**Kick-off: NEMA 11 non-captive linear stepper motor**

Builders of syringe pumps, small stages and valves need a compact linear drive. The motor body stays still. A screw runs right through it and moves lengthways, while the customer's carriage keeps the screw from turning. The customer's machine supplies the guide, limit switches and guard. We plan for 20,000 a year.

**It must fit**
- A NEMA 11 mounting: body 28 mm square, 28.2 mm at most over the finish; four M2.5 threads on a 23 mm square, free for at least 3 mm; a centring spigot of 22 mm, +0/-0.05, 2 mm high.
- The customer's two-phase bipolar chopper driver: 24 V supply, 0.6 A a phase. Its header has four 0.64 mm square pins at 2.5 mm pitch and sits up to 400 mm from the motor.
- A carriage that grips the front 6 mm of the screw.

**Targets**
- Thrust: 120 N, push and pull, at low speed.
- Travel: at least 70 mm with the carriage fitted. The screw may reach 50 mm behind the body.
- Full step: 0.015 mm or finer.
- Speed: 15 mm/s with a light load.
- Lost motion when the thrust reverses: 0.1 mm at most.
- Body length: 60 mm at most, spigot included.
- Mass: 250 g at most, with screw and leads.
- The leads leave sideways at the rear. Fixed parts there may stand 3 mm beyond the body's side.
- A 10 N tug on the leads must not reach their electrical joints.

**Duty and surroundings**
- Continuous use, including standing still with both phases at full current.
- Dry indoor air up to 40 °C.

Processes and suppliers are open.

**Design reasoning**

**What the screw asks of the motor**

1. **Step and lead.** I use a 1.8° hybrid motor and a 2 mm lead, so a full step is 2/200 = 0.01 mm, and 15 mm/s is 450 rpm. A simpler permanent-magnet motor with 7.5° steps would need a lead of 0.72 mm or less, hence 1,250 rpm. With 1.8° steps, a 4 mm lead gives 0.02 mm, which is too coarse, and a 1 mm lead doubles the step rate to 3,000 a second.

2. **Load cases.** At an assumed screw efficiency of 0.4, 120 N needs 120 × 2/(2π × 0.4) = 95 N mm. I aim for 130 N mm of holding torque and rate the motor at 140 N, which needs 111 N mm. Stall gives about 165 N, so the thrust path has to stand 165 N both ways.

3. **Screw.** It is rolled stainless rod, Tr5 x 2 with two starts, 100 mm long. The nut needs 12 mm of it, the carriage 6 mm, and the nut's end lies 2.5 mm inside the spigot. That leaves 79.5 mm of travel. With the carriage against the spigot, 100 − 52 − 6 = 42 mm stands out behind.

**A nut that is also the front journal**

4. **Nut.** The bearings have an 8 mm bore and the nut's thread is cut to 5.2 mm. A nut inside a shaft journal would leave 1.4 mm a side for both walls together. So the phosphor bronze nut carries the front bearing itself, and its 7.525 mm spigot is pressed into the shaft's 7.5 mm socket. Transmitting 130 N mm there takes only about 2 MPa of contact pressure at a friction of 0.1. Thread pressure at 165 N is about 3 MPa.

5. **Shaft.** The shaft is brass. Magnetic steel would lead the magnets' flux past the air gap. Its 5.6 mm bore clears the screw.

**Torque from a 28 mm square**

6. **Poles and teeth.** Eight poles stand 45° apart, which is 6.25 teeth of a 50-tooth rotor. Switching phases therefore moves it a quarter tooth.

7. **Two magnets, four cups.** One magnet has a face of 104 mm² and would have to feed two cups 14.7 mm long. Two magnets each feed two cups of 7.35 mm. North and south cups are offset half a tooth, and the magnets' south faces point toward each other.

8. **Air gap.** It is 0.04 mm a side. A gap of 0.1 mm would be easier to make, but more than double the air that the flux must cross. To hold 0.04 mm, the stator bore is honed after winding, each cap's lip and bearing seat are cut in one chucking, and the teeth are ground with the shaft turning on its journals.

9. **Length.** The stack is 36.75 mm and the body 52 mm with its spigot. Using the last 8 mm allowed would add about 21 g of stator steel alone (350 mm² of section), before copper and rotor. I stop here.

10. **Winding.** Each pole has 40 turns of 0.37 mm wire: 0.6 A over 0.1075 mm² is 5.6 A/mm². A phase has 2.4 ohm, so both together give 2 × 0.6² × 2.4 = 1.7 W at rest. Eighty turns in the same copper area would quadruple the resistance and give 6.9 W.

**Thrust both ways without slack**

11. **End play.** The stack has 105 sheets. An error of 0.005 mm in each adds up to 0.5 mm, so fixed shoulders cannot hold 0.1 mm of lost motion. An M15 x 0.5 brass ring in the spigot sets the front bearing's place within ±0.5 mm. It is 4.5 mm long, so at the outer end of its adjustment it stays 0.25 mm inside the spigot, which leaves room for errors of shaft and caps. At 4.8 mm it would stand 0.05 mm proud there, and a customer's recess exactly 2 mm deep would touch it.

12. **Rear stop.** A wave washer preloads both bearings with about 15 N. Alone, it would flatten under thrust and let the rotor move 0.6 mm. It therefore lies in a well, and after 0.03 mm a shim lands on the ledge round it. The brass shaft outgrows the steel by about 36 × 8e-6 × 80 = 0.02 mm when hot, so I set no less.

13. **Paths.** Forward thrust runs from the nut's flange through the front bearing and ring into the front cap. Rearward thrust runs through shaft, rear bearing, shim and rear cap to four tie screws, 41 N each.

**Four wires out beside the bearing**

14. **Soldered leads.** A plug for the driver's pin pitch is 7.5 mm long. Between the bearing boss and the permitted 3 mm overhang there are 8.75 mm, which leaves 1.25 mm for a socket's base and pins. So 500 mm leads are soldered to a small board. A nylon outlet and lid squeeze each 1 mm lead into 0.8 mm, and ears behind the cap's wall take the pull. The outlet has six ways, of which four are used.

**Making 20,000 a year**

- Caps: die-cast A380 aluminium, then turned, drilled and painted. This asks for draft and stock on the seats.
- Stator and cups: stamped, interlocked 0.35 mm electrical steel. Teeth must be wider than the sheet is thick; they are about 0.44 mm.
- Insulators, outlet, lid: injection-moulded, heat-stabilised nylon, with thin walls, draft and no undercuts.
- Coils: needle-wound in the stator, which needs a 0.9 mm lane through each slot.
- Shaft, nut, ring: turned from bar, with related seats cut in one chucking.
- Board: etched and routed FR4.
- Bought: screw rod, bearings, magnets, washer, shim, terminal pins, tie screws, driver plug and cable band. The 43 mm tie screws are made to order, so that 4 mm of the front cap's threads stays free for the customer.

**Order of assembly**

1. Fit insulators and terminal pins to the stator; wind, solder and varnish; hone the bore.
2. Set the outlet, then the board with its leads; solder; stake the lid.
3. Lay washer and shim in the rear cap and lower the stator onto it.
4. Bond cups and magnets on the shaft, press in the nut, grind the teeth, wash, magnetise, press on the bearings.
5. Lead the rotor in from the front on a mandrel. Fit the front cap and tie screws.
6. Turn the ring in until the shim seats, then back 20° (0.028 mm), with thread locker.
7. Grease the screw and run it in; bundle the leads.

**Verdicts**

- Mounting: met. The body is 28 mm before paint, which may be 0.1 mm thick, the spigot 21.98 x 2 mm. The free thread is 4 mm, or 3.5 mm with a stack 0.5 mm short, which leaves 0.5 mm for the tie screws' own tolerance; 43.5 mm screws would leave nothing for it. The 43 mm screws' grip in the front cap, 2.25 mm with a stack 0.5 mm long, has to be tested.
- Driver and header: met. 0.6 A a phase, matching four-way plug, 500 mm leads.
- Thrust 120 N: to be tested. The holding torque of 130 N mm, screw efficiency and bearing life need proof.
- Travel: met, 79.5 mm, with 42 mm behind.
- Full step: met, 0.01 mm.
- Speed: to be tested.
- Lost motion: to be tested. Thread play of 0.05 plus end play of 0.03 gives 0.08 mm; setting error and wear add to it.
- Length: met, 52 mm, or 52.5 mm with a stack 0.5 mm long.
- Mass: met by calculation, 215 g.
- Overhang at the leads: met, 1.8 mm.
- 10 N tug: to be tested.
- Continuous duty at 40 °C: to be tested; the winding's insulation is chosen for 130 °C, the leads for 125 °C.
- 20,000 a year: processes suit it; output to be tested.

Trade-offs I accept:
- The low resistance demands a current-regulating driver. A fixed 5 V would push 2.1 A through a phase.
- The 8° thread helix is only borderline self-locking, so a load may creep with the current off. On an upright axis it could come down on a hand, so the data sheet says that an upright load has to be propped or braked before the customer's guard is opened.
- Nothing stops the screw from running right out, and there are no seals.
- The nut's thinnest wall is 0.96 mm.

design.py (build123d, millimetres) builds the pieces and their assembly, and ends with product, the parts list, where each made piece names the folder of its shop programs. Its other words: bodies: what moves as one, the first standing still; joins: how the copies of a body hold; joints: a tree, each at 0 in the pose drawn; flexible: thin and springy; couples: gears, screws, belts and cables; order: each copy with the way it comes from, and how far; show: about six seconds of the product at work; set: formed after fitting; comes_out: pulls right out; part_of: the larger machine; in_place: wound, tied or threaded where it sits; yearly: how many are made in a year; spec: the ratings, loads, sizes and flows of such a product; lead: screwed in along its way; harnesses: wires and cables with their ends, holds and runs, cut to length.

FILE: design.py
"""NEMA 11 non-captive linear stepper: 1.8 degree hybrid motor with a Tr5 x 2 screw through its rotor."""
from math import cos, radians, sin, tan

from build123d import *


# Frame. NEMA 11 face: four M2.5 on a 23 square, pilot 22 x 2
FRAME, CAP_R, STATOR_R = 28, 2.5, 3
REAR_L, STACK_L, FRONT_L = 6.5, 36.75, 6.75
BOLTS, BOLT_D, BOLT_PITCH, BOLT_HOLE = 23, 2.5, 0.45, 2.7
PILOT_D, PILOT_H = 21.98, 2
HEAD_D, HEAD_H = 4.5, 1.7  # JIS B 1111 pan head
TIE_L = 43  # made to order, to leave 4 of the front cap's thread for the mounting screws
RECESS_R, RECESS_DEEP, WINDOW_W = 2.7, 3, 16
REAR_HOLE, EDGE_BREAK, CHAMFER = 9.5, 0.2, 0.3
CAVITY, CAVITY_DEEP, BOSS_D = 12.95, 5.4, 16.5  # room for the coil ends round the bearing boss
DRAFT_OUT, DRAFT_IN, DRAFT_SHUT, DRAFT_PLASTIC = 1, 2, 3, 0.5
PLAY = 0.2  # clearance at moulded faces

# Magnetic circuit: poles lie 6.25 rotor teeth apart, so a step is a quarter tooth, 1.8 degrees
POLES, POLE_TEETH, ROTOR_TEETH = 8, 5, 50
BORE, AIR_GAP = 16, 0.04
LIP_D, LIP_H = BORE - 0.005, 1.4  # h6 in the honed H6 bore
POLE_W, SHOE, YOKE, SLOT_MOUTH = 2.2, 8.95, 12.25, 1.8
GROOVE_W, GROOVE_DEEP = 0.56, 0.38
CUP_L, MAGNET_D, MAGNET_T = 7.35, 15, 1.5
REAR_GAP = 0.4  # from the last cup to the rear lip; the wider gap at the front takes the stacks' scatter
POLE_ANGLE, TOOTH_ANGLE = 360 / POLES, 360 / ROTOR_TEETH

# Slot coat, insulators, coils and board, for 130 C (class B)
SLOT_COAT = 0.1
TURNS, COPPER_D, ENAMEL_D = 40, 0.37, 0.41  # on each pole
BRIDGE_W, BRIDGE_H, BRIDGE_R = POLE_W + 2 * SLOT_COAT, 0.8, 0.7
COIL_IN, COIL_OUT, COIL_BUILD, COIL_END, NEEDLE_LANE = SHOE + SLOT_COAT, YOKE - SLOT_COAT, 3.4, 2.6, 0.9
RIM_W, RIM_H = 0.6, BRIDGE_H + COIL_END + 0.1
POST_D, POST_R, POST_BACK, POST_H = 1.5, 12.4, 13.3, 2.3
SPIGOT_R, SPIGOT_L = 12.6, 1.5
GATE_ANGLE = 180 + POLE_ANGLE / 2
PIN_W, PIN_L, PIN_FOOT, PIN_HOLE = 0.45, 4, 0.6, 0.55  # square pins: only their corners cut into the posts
WRAP_BORE, WRAP_H = 0.66, 0.8
BOARD_T, BOARD_AF, BOARD_BORE, BOARD_BACK, TAB_W = 0.8, 25.2, 17.6, 3, 9
PAD_X, PAD_HOLE = 13.2, 0.9

# Lead outlet
OUTLET_W, OUTLET_H, OUTLET_FRONT, OUTLET_WALL = 15.2, 4.4, 15.8, 1.2
OUTLET_BACK, LID_BACK = 11.6, 12
STUD_D, STUD_L, STUD_Y, STUD_HEAD, STUD_HEAD_H = 1, 1.2, 6.3, 1.8, 0.3  # heat-staked flush over the lid
EARS_W, EAR_H, EAR_FRONT = 17.6, 2.1, 12.8  # ears behind the cap's wall take a pull on the leads
RIB_Y, RIB_L, CRUSH = 5.2, 1.2, 0.04  # ribs by which the cap clamps lid and outlet on the stator
WAYS, WAY_PITCH, WAY_W, WIRE_D, WIRE_Z, PINCH = 6, 2.1, 1.1, 1, 2.7, 0.1
LID_T = CAVITY_DEEP - OUTLET_H - PLAY
LEADS = {"A+": "black", "B+": "red", "A-": "green", "B-": "blue"}
LEAD_Y = [(1.5 - i) * WAY_PITCH for i in range(len(LEADS))]

# Shaft, nut and MR148 bearings
BEARING_ID, BEARING_OD, BEARING_W, INNER_RING_D = 8, 14, 4, 9.4
SHAFT_D, SHAFT_BORE, SHAFT_SET_IN, SHAFT_L = 9.5, 5.6, 1, 48.5
COLLAR_D, COLLAR_L, SHOULDER_BREAK = 10.6, 1.2, 0.1
NUT_D, NUT_L, NUT_THREAD, NUT_FLANGE, NUT_PRESS = 7.5, 16, 12, 1.25, 0.025
BOND = 0.05  # play for retaining compound under the cups
JOURNAL_D = BEARING_ID + 0.005  # k5

# Preload: the wave washer lies in a well; rearward thrust sets the shim down on the ledge round it
WASHER_OD, WASHER_ID, WASHER_T, WASHER_H = 12.6, 10, 0.2, 0.8  # free height 1.18
SHIM_T, END_PLAY = 0.5, 0.03  # at full heat the brass shaft grows into 0.02 of the end play
WELL_D, WELL_DEEP = 13, WASHER_H - END_PLAY

# Preload ring, M15 x 0.5 in the pilot: takes forward thrust and sets the end play whatever the stack's length
RING_D, RING_PITCH, RING_L, RING_BORE, RING_CHAMFER, RING_ADJUST = 15, 0.5, 4.5, 8.6, 0.3, 0.5
NOSE_D, NOSE_L, RELIEF_D, RELIEF_DEEP = 13.8, 1.8, 12.4, 0.4
SPANNER_SPAN, SPANNER_HOLE, SPANNER_DEEP = 11.5, 1.2, 2
RING_ROOM = 5.25  # from the pilot's end to the bearing
RING_THREAD = RING_ROOM - NOSE_L + RING_ADJUST

# Lead screw: rolled rod Tr5 x 2 (P1), two starts, right hand, greased
SCREW_D, SCREW_L, SCREW_OUT, SCREW_CHAMFER = 5, 100, 24, 0.7
PITCH, LEAD, FLANK, CREST_R = 1, 2, 15, 0.19
TIP_CLEAR, BACKLASH = 0.1, 0.05
NUT_MINOR = SCREW_D - PITCH
SCREW_ROOT, NUT_ROOT = NUT_MINOR - 2 * TIP_CLEAR, SCREW_D + 2 * TIP_CLEAR

# Driver plug (XH, four ways) and cable band
PLUG_W, PLUG_H, PLUG_L, PLUG_PITCH, PLUG_FLANGE = 10.7, 4.1, 7.5, 2.5, 12.3
BAND_BORE, BAND_T, BAND_W = 7.6, 1.2, 4.5

AMPS, TORQUE = 0.6, 130  # A a phase, continuous; holding N mm
OHMS = 2.4
THRUST, STALL_THRUST = 140, 165  # N: rated at low speed, and what the holding torque gives through the screw at 40%
CARRIAGE_GRIP = 6  # of the screw's front end

# Places along the axis, from the rear face
STATOR_FRONT = -REAR_L - STACK_L
REAR_FLOOR = -REAR_L + CAVITY_DEEP
REAR_BEARING = REAR_FLOOR - SHIM_T - WASHER_H - BEARING_W
PILOT_END = STATOR_FRONT - FRONT_L - PILOT_H
FRONT_BEARING = PILOT_END + RING_ROOM
SHAFT_FRONT = -SHAFT_SET_IN - SHAFT_L
COLLAR = -REAR_L - LIP_H - REAR_GAP
ROTOR_MID = COLLAR - 2 * CUP_L - MAGNET_T
SHOULDERS = (FRONT_BEARING + BEARING_W - SHAFT_FRONT, REAR_BEARING - SHAFT_FRONT)
NUT_SEAT = SHOULDERS[0] + NUT_FLANGE  # where the shaft's end meets the nut's flange
SOCKET_DEEP = NUT_L - NUT_SEAT + 0.5
TRAVEL = [SHAFT_FRONT + NUT_THREAD - SCREW_OUT, SHAFT_FRONT + SCREW_L - SCREW_OUT]  # as far as the screw still fills the nut
STROKE = TRAVEL[1] - TRAVEL[0] - (SHAFT_FRONT - PILOT_END) - CARRIAGE_GRIP  # until the carriage meets the pilot

ON_BASE = (Align.CENTER, Align.CENTER, Align.MIN)
OUTWARD = (Align.MIN, Align.CENTER)


def polar(radius, angle, z=0):
    return radius * cos(radians(angle)), radius * sin(radians(angle)), z


def pin_places():
    """On the four posts nearest the outlet, in the order of the leads."""
    return [polar(POST_R, (1.5 - i) * POLE_ANGLE) for i in range(len(LEADS))]


def octagon(apothem, mode=Mode.ADD):
    return RegularPolygon(apothem, POLES, major_radius=False, rotation=POLE_ANGLE / 2, mode=mode)


def ring(outside, bore, length, edge=0):
    with BuildPart() as part:
        with BuildSketch():
            Circle(outside / 2)
            Circle(bore / 2, mode=Mode.SUBTRACT)
        extrude(amount=length)
        if edge:
            chamfer(part.edges().filter_by(GeomType.CIRCLE), edge)
    return part.part


def cap_block(length, edge=0):
    """A cap's outside; its rim lies on the stator at z = 0."""
    with BuildPart() as block:
        with BuildSketch():
            RectangleRounded(FRAME, FRAME, CAP_R)
        extrude(amount=length, taper=DRAFT_OUT)
        if edge:
            chamfer(block.edges().group_by(Axis.Z)[-1], edge)
    return block.part


def cap_shell(block):  # hollowed for the coil ends
    with BuildPart() as cavity:
        with BuildSketch():
            fillet(octagon(CAVITY).vertices(), 1.1)
            Circle(BOSS_D / 2, mode=Mode.SUBTRACT)
        extrude(amount=CAVITY_DEEP)
        draft(cavity.faces().filter_by(Axis.Z, reverse=True), Plane.XY, DRAFT_IN)
        fillet(cavity.edges().group_by(Axis.Z)[-1], 0.8)
    return block - cavity.part


def rear_block():
    with BuildPart() as block:
        add(cap_block(REAR_L))
        with BuildSketch(Plane.XY.offset(REAR_L - RECESS_DEEP)):  # corner recesses for the screw heads
            with GridLocations(BOLTS + 2 * RECESS_R, BOLTS + 2 * RECESS_R, 2, 2):
                RectangleRounded(4 * RECESS_R, 4 * RECESS_R, RECESS_R)
        extrude(amount=RECESS_DEEP, taper=-DRAFT_IN, mode=Mode.SUBTRACT)
        upright = block.edges().filter_by_position(Axis.Z, REAR_L - RECESS_DEEP + 1, REAR_L - 1)
        fillet(upright.sort_by_distance((0, 0, 0))[-8:], 0.5)
        fillet(block.edges().group_by(Axis.Z)[-1], EDGE_BREAK)
    return block.part


def rear_shell():
    with BuildPart() as shell:
        add(cap_shell(rear_block()))
        with BuildSketch(Plane.YZ.offset(BOSS_D / 2 + 1.2)):  # window for the lead outlet
            Trapezoid(WINDOW_W, CAVITY_DEEP, 90 - DRAFT_SHUT, align=(Align.CENTER, Align.MIN))
        extrude(amount=FRAME / 2, mode=Mode.SUBTRACT)
        pockets = outlet_plan(EAR_FRONT + PLAY / 2, EARS_W + 2 * PLAY, BOSS_D / 2 + 0.7)  # for the outlet's ears
        extrude(pockets, EAR_H + PLAY, taper=DRAFT_IN, mode=Mode.SUBTRACT)
    return shell.part


def machined_cap(shell, corner_hole):
    with BuildPart() as cap:
        add(shell)
        with BuildSketch():  # lip that centres the cap in the stator's bore
            Circle(LIP_D / 2)
            Circle(BEARING_OD / 2, mode=Mode.SUBTRACT)
        extrude(amount=-LIP_H)
        rims = cap.edges().filter_by(GeomType.CIRCLE).group_by(Axis.Z)
        chamfer(rims[0] + rims[-1].filter_by(lambda e: e.is_closed), EDGE_BREAK)
        with GridLocations(BOLTS, BOLTS, 2, 2):
            Hole(corner_hole / 2)
    return cap.part


def make_rear_cap():
    with BuildPart() as shell:
        add(rear_shell())
        with Locations(Plane.YX):  # bearing seat and washer well
            CounterBoreHole(REAR_HOLE / 2, BEARING_OD / 2, CAVITY_DEEP - WELL_DEEP)
            Hole(WELL_D / 2, CAVITY_DEEP)
    return machined_cap(shell.part, BOLT_HOLE)


def make_front_cap():
    with BuildPart() as shell:
        add(cap_shell(cap_block(FRONT_L, CHAMFER)))
        with Locations((0, 0, FRONT_L)):
            Cylinder(PILOT_D / 2, PILOT_H, align=ON_BASE)
        with Locations((0, 0, FRONT_L + PILOT_H)):  # bearing seat, and the ring's thread with its run-out
            CounterBoreHole(BEARING_OD / 2, RING_D / 2, RING_THREAD)
            Hole((RING_D - RING_PITCH) / 2, RING_ROOM)
    return machined_cap(shell.part, BOLT_D)


def make_preload_ring():  # its nose bears on the front bearing's outer ring alone
    with BuildPart() as nut:
        add(ring(NOSE_D, RING_BORE, NOSE_L))
        with Locations((0, 0, NOSE_L)):
            add(ring(RING_D, RING_BORE, RING_L - NOSE_L))
        chamfer(nut.edges().filter_by(GeomType.CIRCLE).group_by(SortBy.RADIUS)[-1], RING_CHAMFER)
        Hole(RELIEF_D / 2, RELIEF_DEEP)
        with Locations((0, 0, RING_L)), GridLocations(SPANNER_SPAN, 0, 2, 1):
            Hole(SPANNER_HOLE / 2, SPANNER_DEEP)
    return nut.part


def slot_centres(width, reach=POST_R):
    """A strip along the middle of each slot, from the bore outward, as a sketch."""
    with BuildSketch() as sketch:
        with PolarLocations(BORE / 2 - 1, POLES, POLE_ANGLE / 2):
            Rectangle(reach - BORE / 2 + 1, width, align=OUTWARD)
    return sketch.sketch


def slots():
    """The eight winding slots with their mouths, as a sketch."""
    with BuildSketch() as sketch:
        octagon(YOKE)
        Circle(SHOE, mode=Mode.SUBTRACT)
        with PolarLocations(0, POLES):
            Rectangle(FRAME / 2, POLE_W, align=OUTWARD, mode=Mode.SUBTRACT)
        add(slot_centres(SLOT_MOUTH))
    return sketch.sketch


def make_stator(stock=0):
    teeth = [(i - (POLE_TEETH - 2) / 2) * TOOTH_ANGLE for i in range(POLE_TEETH - 1)]
    with BuildPart() as stator:
        with BuildSketch():
            RectangleRounded(FRAME, FRAME, STATOR_R)
            Circle(BORE / 2 - stock, mode=Mode.SUBTRACT)
            add(slots(), mode=Mode.SUBTRACT)
            for angle in teeth:  # grooves between the pole teeth, at the rotor's pitch
                with PolarLocations(BORE / 2, POLES, angle):
                    SlotOverall(2 * GROOVE_DEEP, GROOVE_W, mode=Mode.SUBTRACT)
            with GridLocations(BOLTS, BOLTS, 2, 2):
                Circle(BOLT_HOLE / 2, mode=Mode.SUBTRACT)
        extrude(amount=STACK_L)
    return stator.part


def make_rotor_cup(stock=0):
    radius = BORE / 2 - AIR_GAP
    with BuildPart() as cup:
        with BuildSketch():
            Circle(radius + stock)
            Circle(SHAFT_D / 2, mode=Mode.SUBTRACT)
            with PolarLocations(radius, ROTOR_TEETH):
                SlotOverall(2 * GROOVE_DEEP, GROOVE_W, mode=Mode.SUBTRACT)
        extrude(amount=CUP_L)
    return cup.part


def posts():
    """The insulator's posts for the terminal pins, as a sketch."""
    with BuildSketch() as sketch:
        with PolarLocations(POST_R, len(LEADS), -1.5 * POLE_ANGLE, len(LEADS) * POLE_ANGLE):
            Circle(POST_D / 2)
            Rectangle(POST_BACK - POST_R, POST_D, align=OUTWARD)
    return sketch.sketch


def make_insulator():
    """Lies on the stack's end at z = 0; tapered spigots find the slots' outer corners."""
    with BuildPart() as insulator:
        with BuildSketch():  # rim and cheeks, between which the coil ends lie
            fillet(octagon(COIL_OUT + RIM_W).vertices(), 1)
            octagon(COIL_OUT, Mode.SUBTRACT)
            Circle(COIL_IN)
            Circle(COIL_IN - RIM_W, mode=Mode.SUBTRACT)
            add(slot_centres(SLOT_MOUTH), mode=Mode.SUBTRACT)
        extrude(amount=RIM_H, taper=DRAFT_PLASTIC)
        with BuildPart(mode=Mode.PRIVATE) as bridge:  # rounded, it leads the wire over the pole's edges
            with Locations((COIL_IN - RIM_W / 2, 0)):
                Box(COIL_OUT - COIL_IN + RIM_W, BRIDGE_W, BRIDGE_H, align=(*OUTWARD, Align.MIN))
            fillet(bridge.edges().filter_by(Axis.X).group_by(Axis.Z)[-1], BRIDGE_R)
        with PolarLocations(0, POLES):
            add(bridge.part)
        extrude(posts(), POST_H)
        with PolarLocations(POST_BACK, 1, GATE_ANGLE):  # rib behind the gate, and a flat that keeps its vestige off the cap
            Box(1, NEEDLE_LANE, RIM_H, align=(Align.MAX, Align.CENTER, Align.MIN))
            Box(1, FRAME, RIM_H, align=(*OUTWARD, Align.MIN), mode=Mode.SUBTRACT)
        with PolarLocations(SPIGOT_R, POLES, POLE_ANGLE / 2):
            Box(2 * (POST_BACK - SPIGOT_R), NEEDLE_LANE, BRIDGE_H, align=ON_BASE)
            Cone(NEEDLE_LANE / 2 - 0.15, NEEDLE_LANE / 2, SPIGOT_L, align=(Align.CENTER, Align.CENTER, Align.MAX))
        with Locations((0, 0, POST_H)), Locations(pin_places()):
            Hole(PIN_HOLE / 2, POST_H - PIN_FOOT)
    return insulator.part


def make_terminal_pin():
    with BuildPart() as pin:
        Box(PIN_W, PIN_W, PIN_L, align=ON_BASE)
        chamfer(pin.edges().filter_by(Plane.XY), 0.1)
    return pin.part


def make_coil():
    """One phase: a single wire round every second pole of a stack that ends at z = 0, from one terminal pin to another."""
    eye, step = (BRIDGE_W, STACK_L + 2 * BRIDGE_H), 2 * POLE_ANGLE
    front = -STACK_L - BRIDGE_H - COIL_END
    with BuildPart() as pole:
        with BuildSketch(Plane.YZ), Locations((0, -STACK_L / 2)):
            RectangleRounded(eye[0] + 2 * COIL_BUILD, eye[1] + 2 * COIL_END, BRIDGE_R + COIL_END)
            RectangleRounded(*eye, BRIDGE_R, mode=Mode.SUBTRACT)
        extrude(amount=YOKE)
        with BuildSketch(mode=Mode.PRIVATE) as rooms:  # from shoe to yoke, and up to the needle's lanes
            octagon(COIL_OUT)
            Circle(COIL_IN, mode=Mode.SUBTRACT)
            add(slot_centres(NEEDLE_LANE, FRAME), mode=Mode.SUBTRACT)
        extrude(rooms.faces().sort_by(Axis.X)[-1], STACK_L + RIM_H, both=True, mode=Mode.INTERSECT)
    with BuildPart() as crossover:  # at the front, over the other phase
        with BuildLine():
            path = ThreePointArc(polar(COIL_IN + 0.5, 0, front + 0.3), polar((COIL_IN + COIL_OUT) / 2, POLE_ANGLE, front - 0.7),
                                 polar(COIL_OUT - 0.5, step, front + 0.3))
        with BuildSketch(path ^ 0):
            Circle(ENAMEL_D / 2)
        sweep()
    with BuildPart() as end:  # wrapped twice round its pin
        with Locations(polar(POST_R, POLE_ANGLE / 2, POST_H + 0.1 + WRAP_H / 2)):
            Cylinder(WRAP_BORE / 2 + COPPER_D, WRAP_H)
            Cylinder(ENAMEL_D / 2, COIL_END, rotation=(90, 0, 0), align=ON_BASE)
            Hole(WRAP_BORE / 2)
    with BuildPart() as coil:
        with PolarLocations(0, POLES // 2):
            add(pole.part)
        with BuildSketch(Plane.XY, Plane.XY.offset(-STACK_L - POST_H)):  # the turns pass round the posts, in either phase's place
            add([posts(), Rot(Z=-POLE_ANGLE) * posts()])
        extrude(amount=POST_H, mode=Mode.SUBTRACT)
        with Locations([Rot(Z=i * step) for i in range(POLES // 2 - 1)]):
            add(crossover.part)
        with Locations(Rot(Z=0), Rot(Z=-step)):
            add(end.part)
    return coil.part


def board_outline():  # an arc over the terminal pins, with a tab into the outlet
    with BuildSketch() as outline:
        octagon(BOARD_AF / 2)
        Rectangle(OUTLET_FRONT - OUTLET_WALL - PLAY, TAB_W, align=OUTWARD)
        Circle(BOARD_BORE / 2, mode=Mode.SUBTRACT)
        add(outlet_plan(FRAME, FRAME, BOARD_BACK), mode=Mode.INTERSECT)
        fillet(outline.vertices().sort_by_distance((BOARD_AF / 2, 0, 0))[:2], 0.5)
    return outline.sketch


def make_board():
    with BuildPart() as board:
        extrude(board_outline(), BOARD_T)
        with Locations(pin_places() + [(PAD_X, y) for y in LEAD_Y]):
            Hole(PAD_HOLE / 2)
    return board.part


def outlet_plan(front, width, back=OUTLET_BACK):
    with BuildSketch() as plan:
        with Locations((back, 0)):
            Rectangle(front - back, width, align=OUTWARD)
    return plan.sketch


def make_lead_outlet(staked=True):
    wall = OUTLET_FRONT - OUTLET_WALL
    with BuildPart() as outlet:
        with BuildSketch():
            add(outlet_plan(OUTLET_FRONT, OUTLET_W))
            octagon(COIL_OUT + RIM_W + PLAY, Mode.SUBTRACT)
        extrude(amount=OUTLET_H, taper=DRAFT_PLASTIC)
        with BuildSketch():  # ears
            add(outlet_plan(EAR_FRONT, EARS_W))
            Rectangle(FRAME, OUTLET_W - 1, mode=Mode.SUBTRACT)
        extrude(amount=EAR_H, taper=DRAFT_PLASTIC)
        with BuildSketch(Plane.XY.offset(WIRE_Z - WIRE_D)):  # room for the board's tab and the soldered ends
            add(outlet_plan(wall, TAB_W + 2 * PLAY))
        extrude(amount=OUTLET_H, mode=Mode.SUBTRACT)
        with BuildSketch(Plane.YZ.offset(wall)):  # ways with round floors
            with Locations((0, WIRE_Z - WIRE_D / 2 + PINCH + OUTLET_H / 2)), GridLocations(WAY_PITCH, 0, WAYS, 1):
                SlotOverall(OUTLET_H, WAY_W, rotation=90)
        extrude(amount=OUTLET_WALL, mode=Mode.SUBTRACT)
        with Locations((PAD_X, 0, OUTLET_H)), GridLocations(0, 2 * STUD_Y, 1, 2):  # studs that hold the lid
            Cylinder(STUD_D / 2, LID_T if staked else STUD_L, align=ON_BASE)
            if staked:
                with Locations((0, 0, LID_T - STUD_HEAD_H)):
                    Cone((STUD_D + PLAY) / 2, STUD_HEAD / 2, STUD_HEAD_H, align=ON_BASE)
    return outlet.part


def lid_plate():
    with BuildPart() as plate:
        extrude(outlet_plan(OUTLET_FRONT, OUTLET_W, LID_BACK), LID_T)
        fillet(plate.edges().filter_by(Axis.Z).group_by(Axis.X)[-1], 0.3)
    return plate.part


def make_outlet_lid():
    with BuildPart() as lid:
        add(lid_plate())
        # Hollow over the solder joints, which the lid insulates from the cap
        extrude(outlet_plan(FRAME / 2, len(LEADS) * WAY_PITCH, LID_BACK), PLAY, mode=Mode.SUBTRACT)
        with Locations((PAD_X, 0, LID_T)), GridLocations(0, 2 * STUD_Y, 1, 2):
            CounterSinkHole((STUD_D + PLAY) / 2, STUD_HEAD / 2, counter_sink_angle=90)
        with BuildSketch():  # tongues that pinch the leads
            with Locations((OUTLET_FRONT - OUTLET_WALL / 2, 0)), GridLocations(0, WAY_PITCH, 1, WAYS):
                Rectangle(OUTLET_WALL, WAY_W - PLAY)
        extrude(amount=WIRE_Z + WIRE_D / 2 - PINCH - OUTLET_H)
        with Locations((PAD_X, 0, LID_T)), GridLocations(0, 2 * RIB_Y, 1, 2):  # crush ribs
            Cylinder(PLAY + CRUSH, RIB_L, rotation=(0, 90, 0))
    return lid.part


def make_hollow_shaft():  # the cups slide on from the front, up to the collar; z = 0 at the nut's outer end
    with BuildPart() as shaft:
        with Locations((0, 0, NUT_SEAT)):
            Cylinder((SHAFT_D - BOND) / 2, SHOULDERS[1] - NUT_SEAT, align=ON_BASE)
        chamfer(shaft.edges().sort_by(Axis.Z)[0], CHAMFER)
        chamfer(shaft.edges().sort_by(Axis.Z)[-1], SHOULDER_BREAK)
        with Locations((0, 0, COLLAR - SHAFT_FRONT)):
            Cylinder(COLLAR_D / 2, COLLAR_L, align=ON_BASE)
        with Locations((0, 0, SHOULDERS[1])):
            Cylinder(JOURNAL_D / 2, SHAFT_L - SHOULDERS[1], align=ON_BASE)
        with Locations(Plane.YX.offset(-NUT_SEAT)):
            CounterBoreHole(SHAFT_BORE / 2, NUT_D / 2, SOCKET_DEEP)
        rims = shaft.edges().filter_by(GeomType.CIRCLE).group_by(Axis.Z)
        chamfer(rims[0].sort_by(SortBy.RADIUS)[:1] + rims[-1], EDGE_BREAK)
    return shaft.part


def thread_width(radius, inside):
    """Width of the thread's groove at a radius; the backlash comes off the screw."""
    rise = radius - (SCREW_D - PITCH / 2) / 2
    return PITCH / 2 + (0 if inside else BACKLASH) + 2 * tan(radians(FLANK)) * (-rise if inside else rise)


def thread_groove(root, crest):
    """The groove's section, from the root radius to just past the crest; the rolled screw's crests are round."""
    half = [(r, thread_width(r, root > crest) / 2) for r in (root, crest)]
    with BuildSketch() as section:
        Polygon(*[(r, -z) for r, z in half], *reversed(half), align=None)
        if root < crest:
            with Locations((crest, 0)):
                Rectangle(TIP_CLEAR, 2 * PITCH, align=OUTWARD)
            fillet(section.vertices().sort_by_distance((crest, 0, 0))[:2], CREST_R)
            Rectangle(SCREW_D, PITCH - 0.1, align=OUTWARD, mode=Mode.INTERSECT)
    return section.sketch


def threaded(blank, length, root, crest):
    """Cuts both starts."""
    with BuildPart() as groove:
        with BuildLine() as path:
            Helix(LEAD, LEAD, SCREW_D / 2)
        with BuildSketch(Plane.XZ):
            add(thread_groove(root, crest))
        sweep(path=path.line, is_frenet=True)
    with BuildPart() as part:
        add(blank, rotation=(0, 0, 45))
        with Locations([(0, 0, z) for z in range(-LEAD, length + PITCH, PITCH)]):
            add(groove.part, mode=Mode.SUBTRACT)
    return part.part


def make_drive_nut():  # carries the front bearing; its flange takes thrust both ways, between that bearing and the shaft's end
    with BuildPart() as nut:
        with Locations((0, 0, SHOULDERS[0])):
            Cylinder(INNER_RING_D / 2, NUT_FLANGE, align=ON_BASE)
        chamfer(nut.edges().filter_by(GeomType.CIRCLE), SHOULDER_BREAK)
        Cylinder(JOURNAL_D / 2, SHOULDERS[0], align=ON_BASE)
        Cylinder((NUT_D + NUT_PRESS) / 2, NUT_L, align=ON_BASE)
        with Locations((0, 0, NUT_L)):
            CounterBoreHole(NUT_MINOR / 2, SHAFT_BORE / 2, NUT_L - NUT_THREAD)
        rims = nut.edges().filter_by(GeomType.CIRCLE).group_by(Axis.Z)
        chamfer(rims[0] + rims[-1], CHAMFER)
    return threaded(nut.part, NUT_THREAD, NUT_ROOT / 2, NUT_MINOR / 2 - 0.1)


def make_lead_screw():
    """A length of five turns, repeated between the chamfered ends."""
    step = 5 * LEAD
    with BuildPart() as rod:
        Cylinder(SCREW_D / 2, step, align=ON_BASE)
    turns = threaded(rod.part, step, SCREW_ROOT / 2, SCREW_D / 2 + 0.02)
    with BuildPart() as end:
        add(turns)
        Cone(SCREW_D / 2 - SCREW_CHAMFER, SCREW_D / 2 - SCREW_CHAMFER + 2 * step, 2 * step, align=ON_BASE, mode=Mode.INTERSECT)
    lengths = [Pos(Z=z) * turns for z in range(step, SCREW_L - step, step)]
    return end.part.solid().fuse(*lengths, Pos(Z=SCREW_L) * FLIP * end.part, glue=True)


def make_magnet():
    return ring(MAGNET_D, SHAFT_D + 0.1, MAGNET_T, 0.1)


def ball_track(play=0):
    return Pos(Z=BEARING_W / 2) * Torus((BEARING_ID + BEARING_OD) / 4, 1 + play, mode=Mode.PRIVATE)


def make_bearing_inner_ring():
    with BuildPart() as inner:
        add(ring(INNER_RING_D, BEARING_ID, BEARING_W, 0.15))
        add(ball_track(0.02), mode=Mode.SUBTRACT)
    return inner.part


def make_bearing_outer_ring():
    with BuildPart() as outer:
        add(ring(BEARING_OD, BEARING_OD - 1.6, BEARING_W, 0.15))
        shields = ring(BEARING_OD - 1, INNER_RING_D + 0.1, BEARING_W - 0.4)
        add([Pos(Z=0.2) * shields, ball_track()])
    return outer.part


def make_wave_washer():  # preloads both bearings
    wave = (WASHER_H - WASHER_T) / 2
    turns = [radians(a) for a in range(0, 360, 10)]
    rims = [Edge.make_spline([(d / 2 * cos(a), d / 2 * sin(a), wave + wave * cos(3 * a)) for a in turns], periodic=True)
            for d in (WASHER_ID, WASHER_OD)]
    with BuildPart() as washer:
        extrude(Face.make_surface_from_curves(*rims), WASHER_T, dir=(0, 0, 1))
    return washer.part


def make_shim():  # passes the washer's push to the bearing's outer ring
    return ring(BEARING_OD - 0.1, WASHER_ID, SHIM_T)  # outside d13.9


def make_tie_screw():
    with BuildPart() as screw:
        Cylinder(HEAD_D / 2, HEAD_H, align=ON_BASE)
        fillet(screw.edges().sort_by(Axis.Z)[-1], 1.1)
        with Locations(Plane.YX):
            Cylinder(BOLT_D / 2, TIE_L, align=ON_BASE)
        chamfer(screw.edges().sort_by(Axis.Z)[0], 0.3)
        with BuildSketch(Plane.XZ, Plane.YZ):  # cross recess
            Polygon((-1.3, HEAD_H), (-0.4, 0.4), (0.4, 0.4), (1.3, HEAD_H), align=None)
        extrude(amount=0.3, both=True, mode=Mode.SUBTRACT)
        with Locations((0, 0, 0.4)):
            Cone(0.25, 0.8, HEAD_H - 0.4, align=ON_BASE, mode=Mode.SUBTRACT)
    return screw.part


def make_driver_plug():
    """Lies on z = 0 with its mating face at y = 0."""
    back = (Align.CENTER, Align.MIN, Align.MIN)
    with BuildPart() as plug:
        Box(PLUG_W, PLUG_L, PLUG_H, align=back)
        with Locations((0, PLUG_L - 0.8, PLUG_H - 1)):  # grip flange
            Box(PLUG_FLANGE, 0.8, 1.8, align=back)
            Box(3 * PLUG_PITCH, 0.8, 2.6, align=back)
        with Locations((0, 0.6, PLUG_H)), GridLocations(3 * PLUG_PITCH, 0, 2, 1):  # polarising ribs
            Box(0.8, PLUG_L - 1, 0.6, align=back)
        with GridLocations(PLUG_PITCH, 0, len(LEADS), 1):  # latch grooves, pin entries and wire entries
            Box(1.2, 3, 0.8, align=back, mode=Mode.SUBTRACT)
            with Locations((0, 0, 2.2)):
                Box(0.9, 4, 0.9, align=back, mode=Mode.SUBTRACT)
            with Locations((0, PLUG_L - 2, 1.1)):
                Box(1.9, 2, 2.4, align=back, mode=Mode.SUBTRACT)
    return plug.part


def make_cable_band():
    with BuildPart() as band:
        with BuildSketch(Plane.XZ):
            with Locations((BAND_BORE / 2, 0)):
                Ellipse(BAND_T, BAND_W / 2)
            Rectangle(BAND_BORE, BAND_W, mode=Mode.SUBTRACT)
        revolve(axis=Axis.Z)
    return band.part


MOTOR = Plane((0, 0, FRAME / 2), x_dir=(0, -1, 0), z_dir=(1, 0, 0)).location
PLUG = Plane(Location((-23.8, -44, 0), 49))
BAND = Plane((-57.5, -28, 10.5), x_dir=(0, 1, 0), z_dir=(1, 0, -0.15))
FLIP = Rot(X=180)


def at(place, turn=0):
    return MOTOR * Location((0, 0, place), turn)


if __name__ == "__main__":
    insulator, coil, cup, magnet, tie = make_insulator(), make_coil(), make_rotor_cup(), make_magnet(), make_tie_screw()
    pin, inner, outer = make_terminal_pin(), make_bearing_inner_ring(), make_bearing_outer_ring()
    stack = CUP_L + MAGNET_T
    cups = [(-stack - CUP_L, 0), (-CUP_L, TOOTH_ANGLE / 2), (0, TOOTH_ANGLE / 2), (stack, 0)]  # north, south, south, north
    assembly = Compound(children=[
        at(STATOR_FRONT) * make_stator(),  # Stator-1
        at(STATOR_FRONT) * FLIP * make_front_cap(),  # Front cap-1
        at(-REAR_L) * make_rear_cap(),  # Rear cap-1
        at(STATOR_FRONT) * FLIP * insulator,  # Insulator-1
        at(-REAR_L) * insulator,  # Insulator-2
        *[at(PIN_FOOT - REAR_L) * Pos(place) * pin for place in pin_places()],  # Terminal pin
        *[at(-REAR_L, turn) * coil for turn in (POLE_ANGLE, 0)],  # Coil
        at(-REAR_L + RIM_H) * make_board(),  # Board-1
        at(-REAR_L) * make_lead_outlet(),  # Lead outlet-1
        at(-REAR_L + OUTLET_H) * make_outlet_lid(),  # Outlet lid-1
        at(SHAFT_FRONT) * make_hollow_shaft(),  # Hollow shaft-1
        at(SHAFT_FRONT) * make_drive_nut(),  # Drive nut-1
        *[at(ROTOR_MID + place, turn) * cup for place, turn in cups],  # Rotor cup
        *[at(ROTOR_MID + place) * magnet for place in (-stack, CUP_L)],  # Magnet
        *[at(place) * inner for place in (FRONT_BEARING, REAR_BEARING)],  # Bearing inner ring
        *[at(place) * outer for place in (FRONT_BEARING, REAR_BEARING)],  # Bearing outer ring
        at(REAR_BEARING + BEARING_W) * make_shim(),  # Shim-1
        at(REAR_FLOOR - WASHER_H) * make_wave_washer(),  # Wave washer-1
        at(FRONT_BEARING) * FLIP * make_preload_ring(),  # Preload ring-1
        *[at(-RECESS_DEEP) * corner * tie for corner in GridLocations(BOLTS, BOLTS, 2, 2)],  # Tie screw
        at(SCREW_OUT - SCREW_L) * make_lead_screw(),  # Lead screw-1
        PLUG.location * make_driver_plug(),  # Driver plug-1
        BAND.location * make_cable_band(),  # Cable band-1
    ])


def copies(name, count):
    return [f"{name}-{i + 1}" for i in range(count)]


def put(names, way, travel):
    return {"put": names, "from": way, "travel": travel}


def through_band(i):
    way = 1 if i % 2 else -1
    return [BAND.from_local_coords((*PASSES[i], way * z)) for z in (-BAND_W / 2, 0, BAND_W / 2)]


def bight(centre, tip, side):
    """One loop of the hank: out along one side, round the tip and back."""
    tip, side = (Vector(v).normalized() * BIGHT_R for v in (tip, side))
    return [Vector(centre) + side * cos(radians(a)) + tip * sin(radians(a)) for a in range(0, 181, 45)]


def dressed(start, points, end):
    curve = Spline(*points)
    steps = round(curve.length / 2.5)
    return {"via": [start, round(curve.length), *[curve @ (i / steps) for i in range(1, steps)], end], "dressed": True}


def harness():
    """Four leads, soldered into J1 to J4 of the board, pinched in the outlet and folded into a hank under the band."""
    exit_x, out = WIRE_Z - REAR_L, [0, -1, 0]
    fork, plug = through_band(0)[1], PLUG.from_local_coords((0, PLUG_L, PLUG_H / 2))
    ends = {"plug": {"on": "Driver plug-1", "drawn": "Driver plug-1", "by": "JST XH 4", "at": plug, "out": PLUG.y_dir, "row": -PLUG.x_dir}}
    holds = {"fork": {"at": fork, "along": -BAND.z_dir},
             "band": {"by": "Cable band-1", "at": BAND.origin, "along": BAND.z_dir, "after": "Cable band-1"}}
    hank = [point for i, loop in enumerate(BIGHTS) for point in through_band(i) + bight(*loop)] + through_band(len(BIGHTS))
    middle = hank.index(BAND.origin)
    runs = [dressed("fork", hank[1:middle + 1], "band"), dressed("band", [*hank[middle:], *TAIL, plug + 2 * PLUG.y_dir, plug], "plug")]
    wires = []
    for (net, colour), y in zip(LEADS.items(), LEAD_Y):
        way, z = f"{colour}_way", FRAME / 2 - y
        ends[colour] = {"on": "Board-1", "by": "solder", "at": (exit_x, 0.6 - PAD_X, z), "out": out}
        holds[way] = {"by": "Lead outlet-1", "at": (exit_x, -OUTLET_FRONT, z), "along": out}
        runs += [[colour, 2, way], dressed(way, [holds[way]["at"], (exit_x, -OUTLET_FRONT - 2, z), *FAN[colour], fork], "fork")]
        wires.append([net, f"{colour}.1", f"plug.{sorted(LEADS).index(net) + 1}", f"AWG24 thin XLPE 125 C {colour}", AMPS])
    # The leads are soldered into the board on the bench and go on with it
    return {"name": "Leads", "after": "Board-1", "ends": ends, "holds": holds, "runs": runs, "wires": wires}


# The 500 long leads run singly from the outlet, then together eight times through the band
BIGHT_R = 4.5
FAN = {"black": [(-9, -23.5, 12.5), (-21, -26.5, 14), (-39, -28.5, 15.5), (-50, -29, 14)],
       "red": [(-9, -23.5, 14), (-21, -26.5, 15), (-39, -28.5, 16.8), (-50, -29, 14.6)],
       "green": [(-9, -23, 15.5), (-23, -25, 15.5), (-39, -27.5, 14.8), (-50, -28.5, 13.3)],
       "blue": [(-9, -22, 16.5), (-23, -24.5, 14.3), (-39, -28.5, 14), (-50, -29.5, 13)]}
PASSES = [(-1.2, 2.4), (1.2, 2.4), (2.6, 0.6), (-2.6, 0.6), (0, 0), (2.1, -1.7), (0, -2.7), (-2.1, -1.7)]
BIGHTS = [((-78, -16, 13.5), (-1, 0.8, 0), (-0.8, -1, 0)),  # centre, toward the tip, side that the leads arrive on
          ((-41, -28.5, 9), (1, 0, 0), (0, 0.1, 1)),
          ((-77, -16.5, 10), (-1, 0.8, 0), (0.8, 1, 0)),
          ((-40, -33, 7.5), (1, -0.3, -0.1), (0, 0.2, 1)),
          ((-77, -16.5, 7), (-1, 0.8, 0), (-0.8, -1, 0)),
          ((-39, -30, 2), (1, -0.2, 0), (0.2, 1, 0)),
          ((-74, -16, 4.5), (-1, 0.9, 0), (0.9, 1, 0))]
TAIL = [(-51, -33.5, 5.5), (-45, -37, 3), (-38, -37, 1.5)]

REARWARD, FORWARD, ON_AXIS = [1, 0, 0], [-1, 0, 0], [SHAFT_FRONT + NUT_THREAD / 2, 0, FRAME / 2]
PINS = copies("Terminal pin", len(LEADS))
BEARING = {"bought": "ball bearing MR148ZZ 8 x 14 x 4, radial play MC5", "material": "bearing steel", "finish": "ground steel"}

product = {
    "name": "NEMA 11 non-captive linear stepper motor",
    "yearly": 20000,
    "pieces": {
        # Only the outsides are black: bore, seats, joint faces, pilot and mounting face are masked and stay bright
        "Stator": {"folder": "stator", "material": "electrical steel M270-35A", "finish": "black paint"},
        "Front cap": {"folder": "front_cap", "material": "aluminium A380", "finish": "black paint",
                      "threads": [{"male": False, "d": RING_D, "pitch": RING_PITCH,
                                   "from": [0, 0, FRONT_L + PILOT_H], "to": [0, 0, FRONT_L + PILOT_H - RING_THREAD]}]},
        "Rear cap": {"folder": "rear_cap", "material": "aluminium A380", "finish": "black paint"},
        "Insulator": {"folder": "insulator", "material": "PA6", "finish": "white plastic"},
        "Coil": {"folder": "coil", "material": "copper winding", "finish": "copper"},
        "Board": {"folder": "board", "material": "FR4", "finish": "green plastic"},
        "Lead outlet": {"folder": "lead_outlet", "material": "PA6", "finish": "#d8d8d2 plastic", "set": True},
        "Outlet lid": {"folder": "outlet_lid", "material": "PA6", "finish": "#d8d8d2 plastic"},
        "Hollow shaft": {"folder": "hollow_shaft", "material": "brass C360", "finish": "brass"},
        "Drive nut": {"folder": "drive_nut", "material": "phosphor bronze", "finish": "bronze"},
        "Rotor cup": {"folder": "rotor_cup", "material": "electrical steel M270-35A", "finish": "ground steel"},
        "Preload ring": {"folder": "preload_ring", "material": "brass C360", "finish": "brass",
                         "threads": [{"male": True, "d": RING_D, "pitch": RING_PITCH, "from": [0, 0, NOSE_L], "to": [0, 0, RING_L]}]},
        "Lead screw": {"bought": "rolled trapezoidal rod Tr5 x 2 (P1), cut to 100 and chamfered",
                       "material": "stainless steel 303", "finish": "stainless steel", "grams": 12},
        "Magnet": {"bought": "ring magnet 15 x 9.6 x 1.5, to be magnetised along, neodymium N48SH, 150 C",
                   "material": "neodymium magnet", "finish": "nickel", "grams": 1.2},
        "Terminal pin": {"bought": "terminal pin 0.45 square x 4, tinned brass", "material": "brass", "finish": "tin", "grams": 0.007},
        "Bearing inner ring": {**BEARING, "grams": 0.5},
        "Bearing outer ring": {**BEARING, "grams": 1.6},
        "Wave washer": {"bought": "wave spring washer for bearing 624, 12.6 x 10 x 0.2, 15 N", "material": "spring steel",
                        "finish": "bright steel", "grams": 0.072, "flexible": True},
        "Shim": {"bought": "shim ring 10 x 14 x 0.5, steel", "material": "steel", "finish": "steel", "grams": 0.29},
        "Tie screw": {"bought": "pan head screw M2.5x43, cross recess, thread-locking patch",
                      "material": "steel", "finish": "zinc steel", "grams": 1.5,
                      "threads": [{"male": True, "d": BOLT_D, "pitch": BOLT_PITCH, "from": [0, 0, 0], "to": [0, 0, -TIE_L]}]},
        "Driver plug": {"bought": "JST XH 4 crimp housing with contacts", "material": "nylon", "finish": "white plastic", "grams": 0.4},
        "Cable band": {"bought": "rubber band, 4.5 wide", "material": "rubber", "finish": "#d9a520 rubber", "grams": 0.1},
    },
    "bodies": {
        "frame": ["Stator-1"],
        "rotor": ["Hollow shaft-1", "Drive nut-1", *copies("Rotor cup", 4), *copies("Magnet", 2), *copies("Bearing inner ring", 2)],
        "screw": ["Lead screw-1"],
    },
    "joins": [
        ["Bearing inner ring-1", "Drive nut-1", "press"],
        *[[name, "Hollow shaft-1", "press"] for name in ("Drive nut-1", "Bearing inner ring-2")],
        *[[name, "Hollow shaft-1", "glue"] for name in copies("Rotor cup", 4)],  # retaining compound for 150 C
        *[[f"Magnet-{i // 2 + 1}", name, "glue"] for i, name in enumerate(copies("Rotor cup", 4))],
        *[[name, "Insulator-2", "press"] for name in PINS],
        *[[name, f"Coil-{i % 2 + 1}", "solder"] for i, name in enumerate(PINS)],  # varnish also binds coils and insulators
        *[[name, "Board-1", "solder"] for name in PINS],
        ["Preload ring-1", "Front cap-1", "glue"],  # thread locker for 150 C
        ["Lead outlet-1", "Outlet lid-1", "stake"],
    ],
    "joints": [
        # The rotor turns without end; its range is that of the screw's travel
        {"name": "rotor", "type": "hinge", "on": "frame", "moves": "rotor", "at": ON_AXIS, "axis": REARWARD,
         "range": sorted(-360 * mm / LEAD for mm in TRAVEL)},
        # 88 with the nut fully engaged, 79.5 with a carriage on the front end, 48 with both ends outside. There is no key and no stop:
        # the screw slides only while the machine's carriage keeps it from turning, and comes out by unscrewing
        {"name": "travel", "type": "slide", "on": "frame", "moves": "screw", "at": ON_AXIS, "axis": REARWARD,
         "range": TRAVEL, "comes_out": True},
    ],
    "couples": [{"follows": "travel", "drive": "rotor", "ratio": -LEAD / 360, "starts": LEAD // PITCH,
                 "between": ["Lead screw-1", "Drive nut-1"]}],
    "order": [
        {"put": ["Stator-1"]},
        put(["Insulator-1"], FORWARD, 10),
        put(["Insulator-2"], REARWARD, 10),
        put(PINS, REARWARD, 10),
        *[{"put": [name], "in_place": "wound"} for name in copies("Coil", 2)],  # then varnished; the stator's bore is honed after that
        put(["Lead outlet-1"], REARWARD, 10),
        put(["Board-1"], REARWARD, 10),
        put(["Outlet lid-1"], REARWARD, 10),
        # The cap lies open side up while washer and shim are laid in, and the stator is set down on it
        {"group": "rear end", "steps": [{"put": ["Rear cap-1"]}, put(["Wave washer-1"], FORWARD, 10), put(["Shim-1"], FORWARD, 10)]},
        put(["@rear end"], REARWARD, 15),
        {"group": "rotor", "steps": [
            {"put": ["Hollow shaft-1"]},
            # A toothed jig sets the half-tooth offset and holds the pack against the collar while the bond cures
            *[put([name], FORWARD, 50) for name in ("Rotor cup-4", "Magnet-2", "Rotor cup-3", "Rotor cup-2", "Magnet-1", "Rotor cup-1")],
            put(["Drive nut-1"], FORWARD, 15),  # pressed home to its flange
            # Here the teeth are ground true to the journals; the washed rotor is magnetised, south faces toward each other
            put(["Bearing inner ring-1", "Bearing outer ring-1"], FORWARD, 10),
            put(["Bearing inner ring-2", "Bearing outer ring-2"], REARWARD, 10)]},
        put(["@rotor"], FORWARD, 55),  # on a mandrel through shaft and rear cap, which keeps it off the pole teeth
        put(["Front cap-1"], FORWARD, 15),
        put(copies("Tie screw", 4), REARWARD, 50),
        put(["Preload ring-1"], FORWARD, 10),  # in until the shim seats, then back 20 degrees for the end play
        {**put(["Lead screw-1"], REARWARD, 80), "lead": LEAD, "at": ON_AXIS},
        put(["Driver plug-1"], [0, 0, 1], 20),
        {"put": ["Cable band-1"], "in_place": "wound"},  # stretched over the folded hank
    ],
    "show": [{"move": {"rotor": 4320}, "seconds": 2}, {"move": {"rotor": -4320}, "seconds": 3}, {"move": {"rotor": 0}, "seconds": 1.5}],
    "part_of": "linear stage",
    "harnesses": [harness()],
    # A chopper driver on 24 V holds the current. Running under load the motor takes about 5.6 W; at rest 1.7 W, with 1.4 V across a phase.
    # The rated torque is that at standstill
    "spec": {"volts": 24, "watts": 5.6, "grams": 215,
             "mates": [["Front cap-1", "NEMA 11"], ["Front cap-1", f"holes {BOLTS}"], ["Front cap-1", f"M{BOLT_D}"]],
             "work": [{"drive": "rotor", "by": "motor", "out": "travel", "travel": STROKE, "newtons": THRUST, "rated": TORQUE}],
             "loads": [{"joint": "travel", "newtons": STALL_THRUST}, {"joint": "rotor", "newton_metres": TORQUE / 1000}]},
}
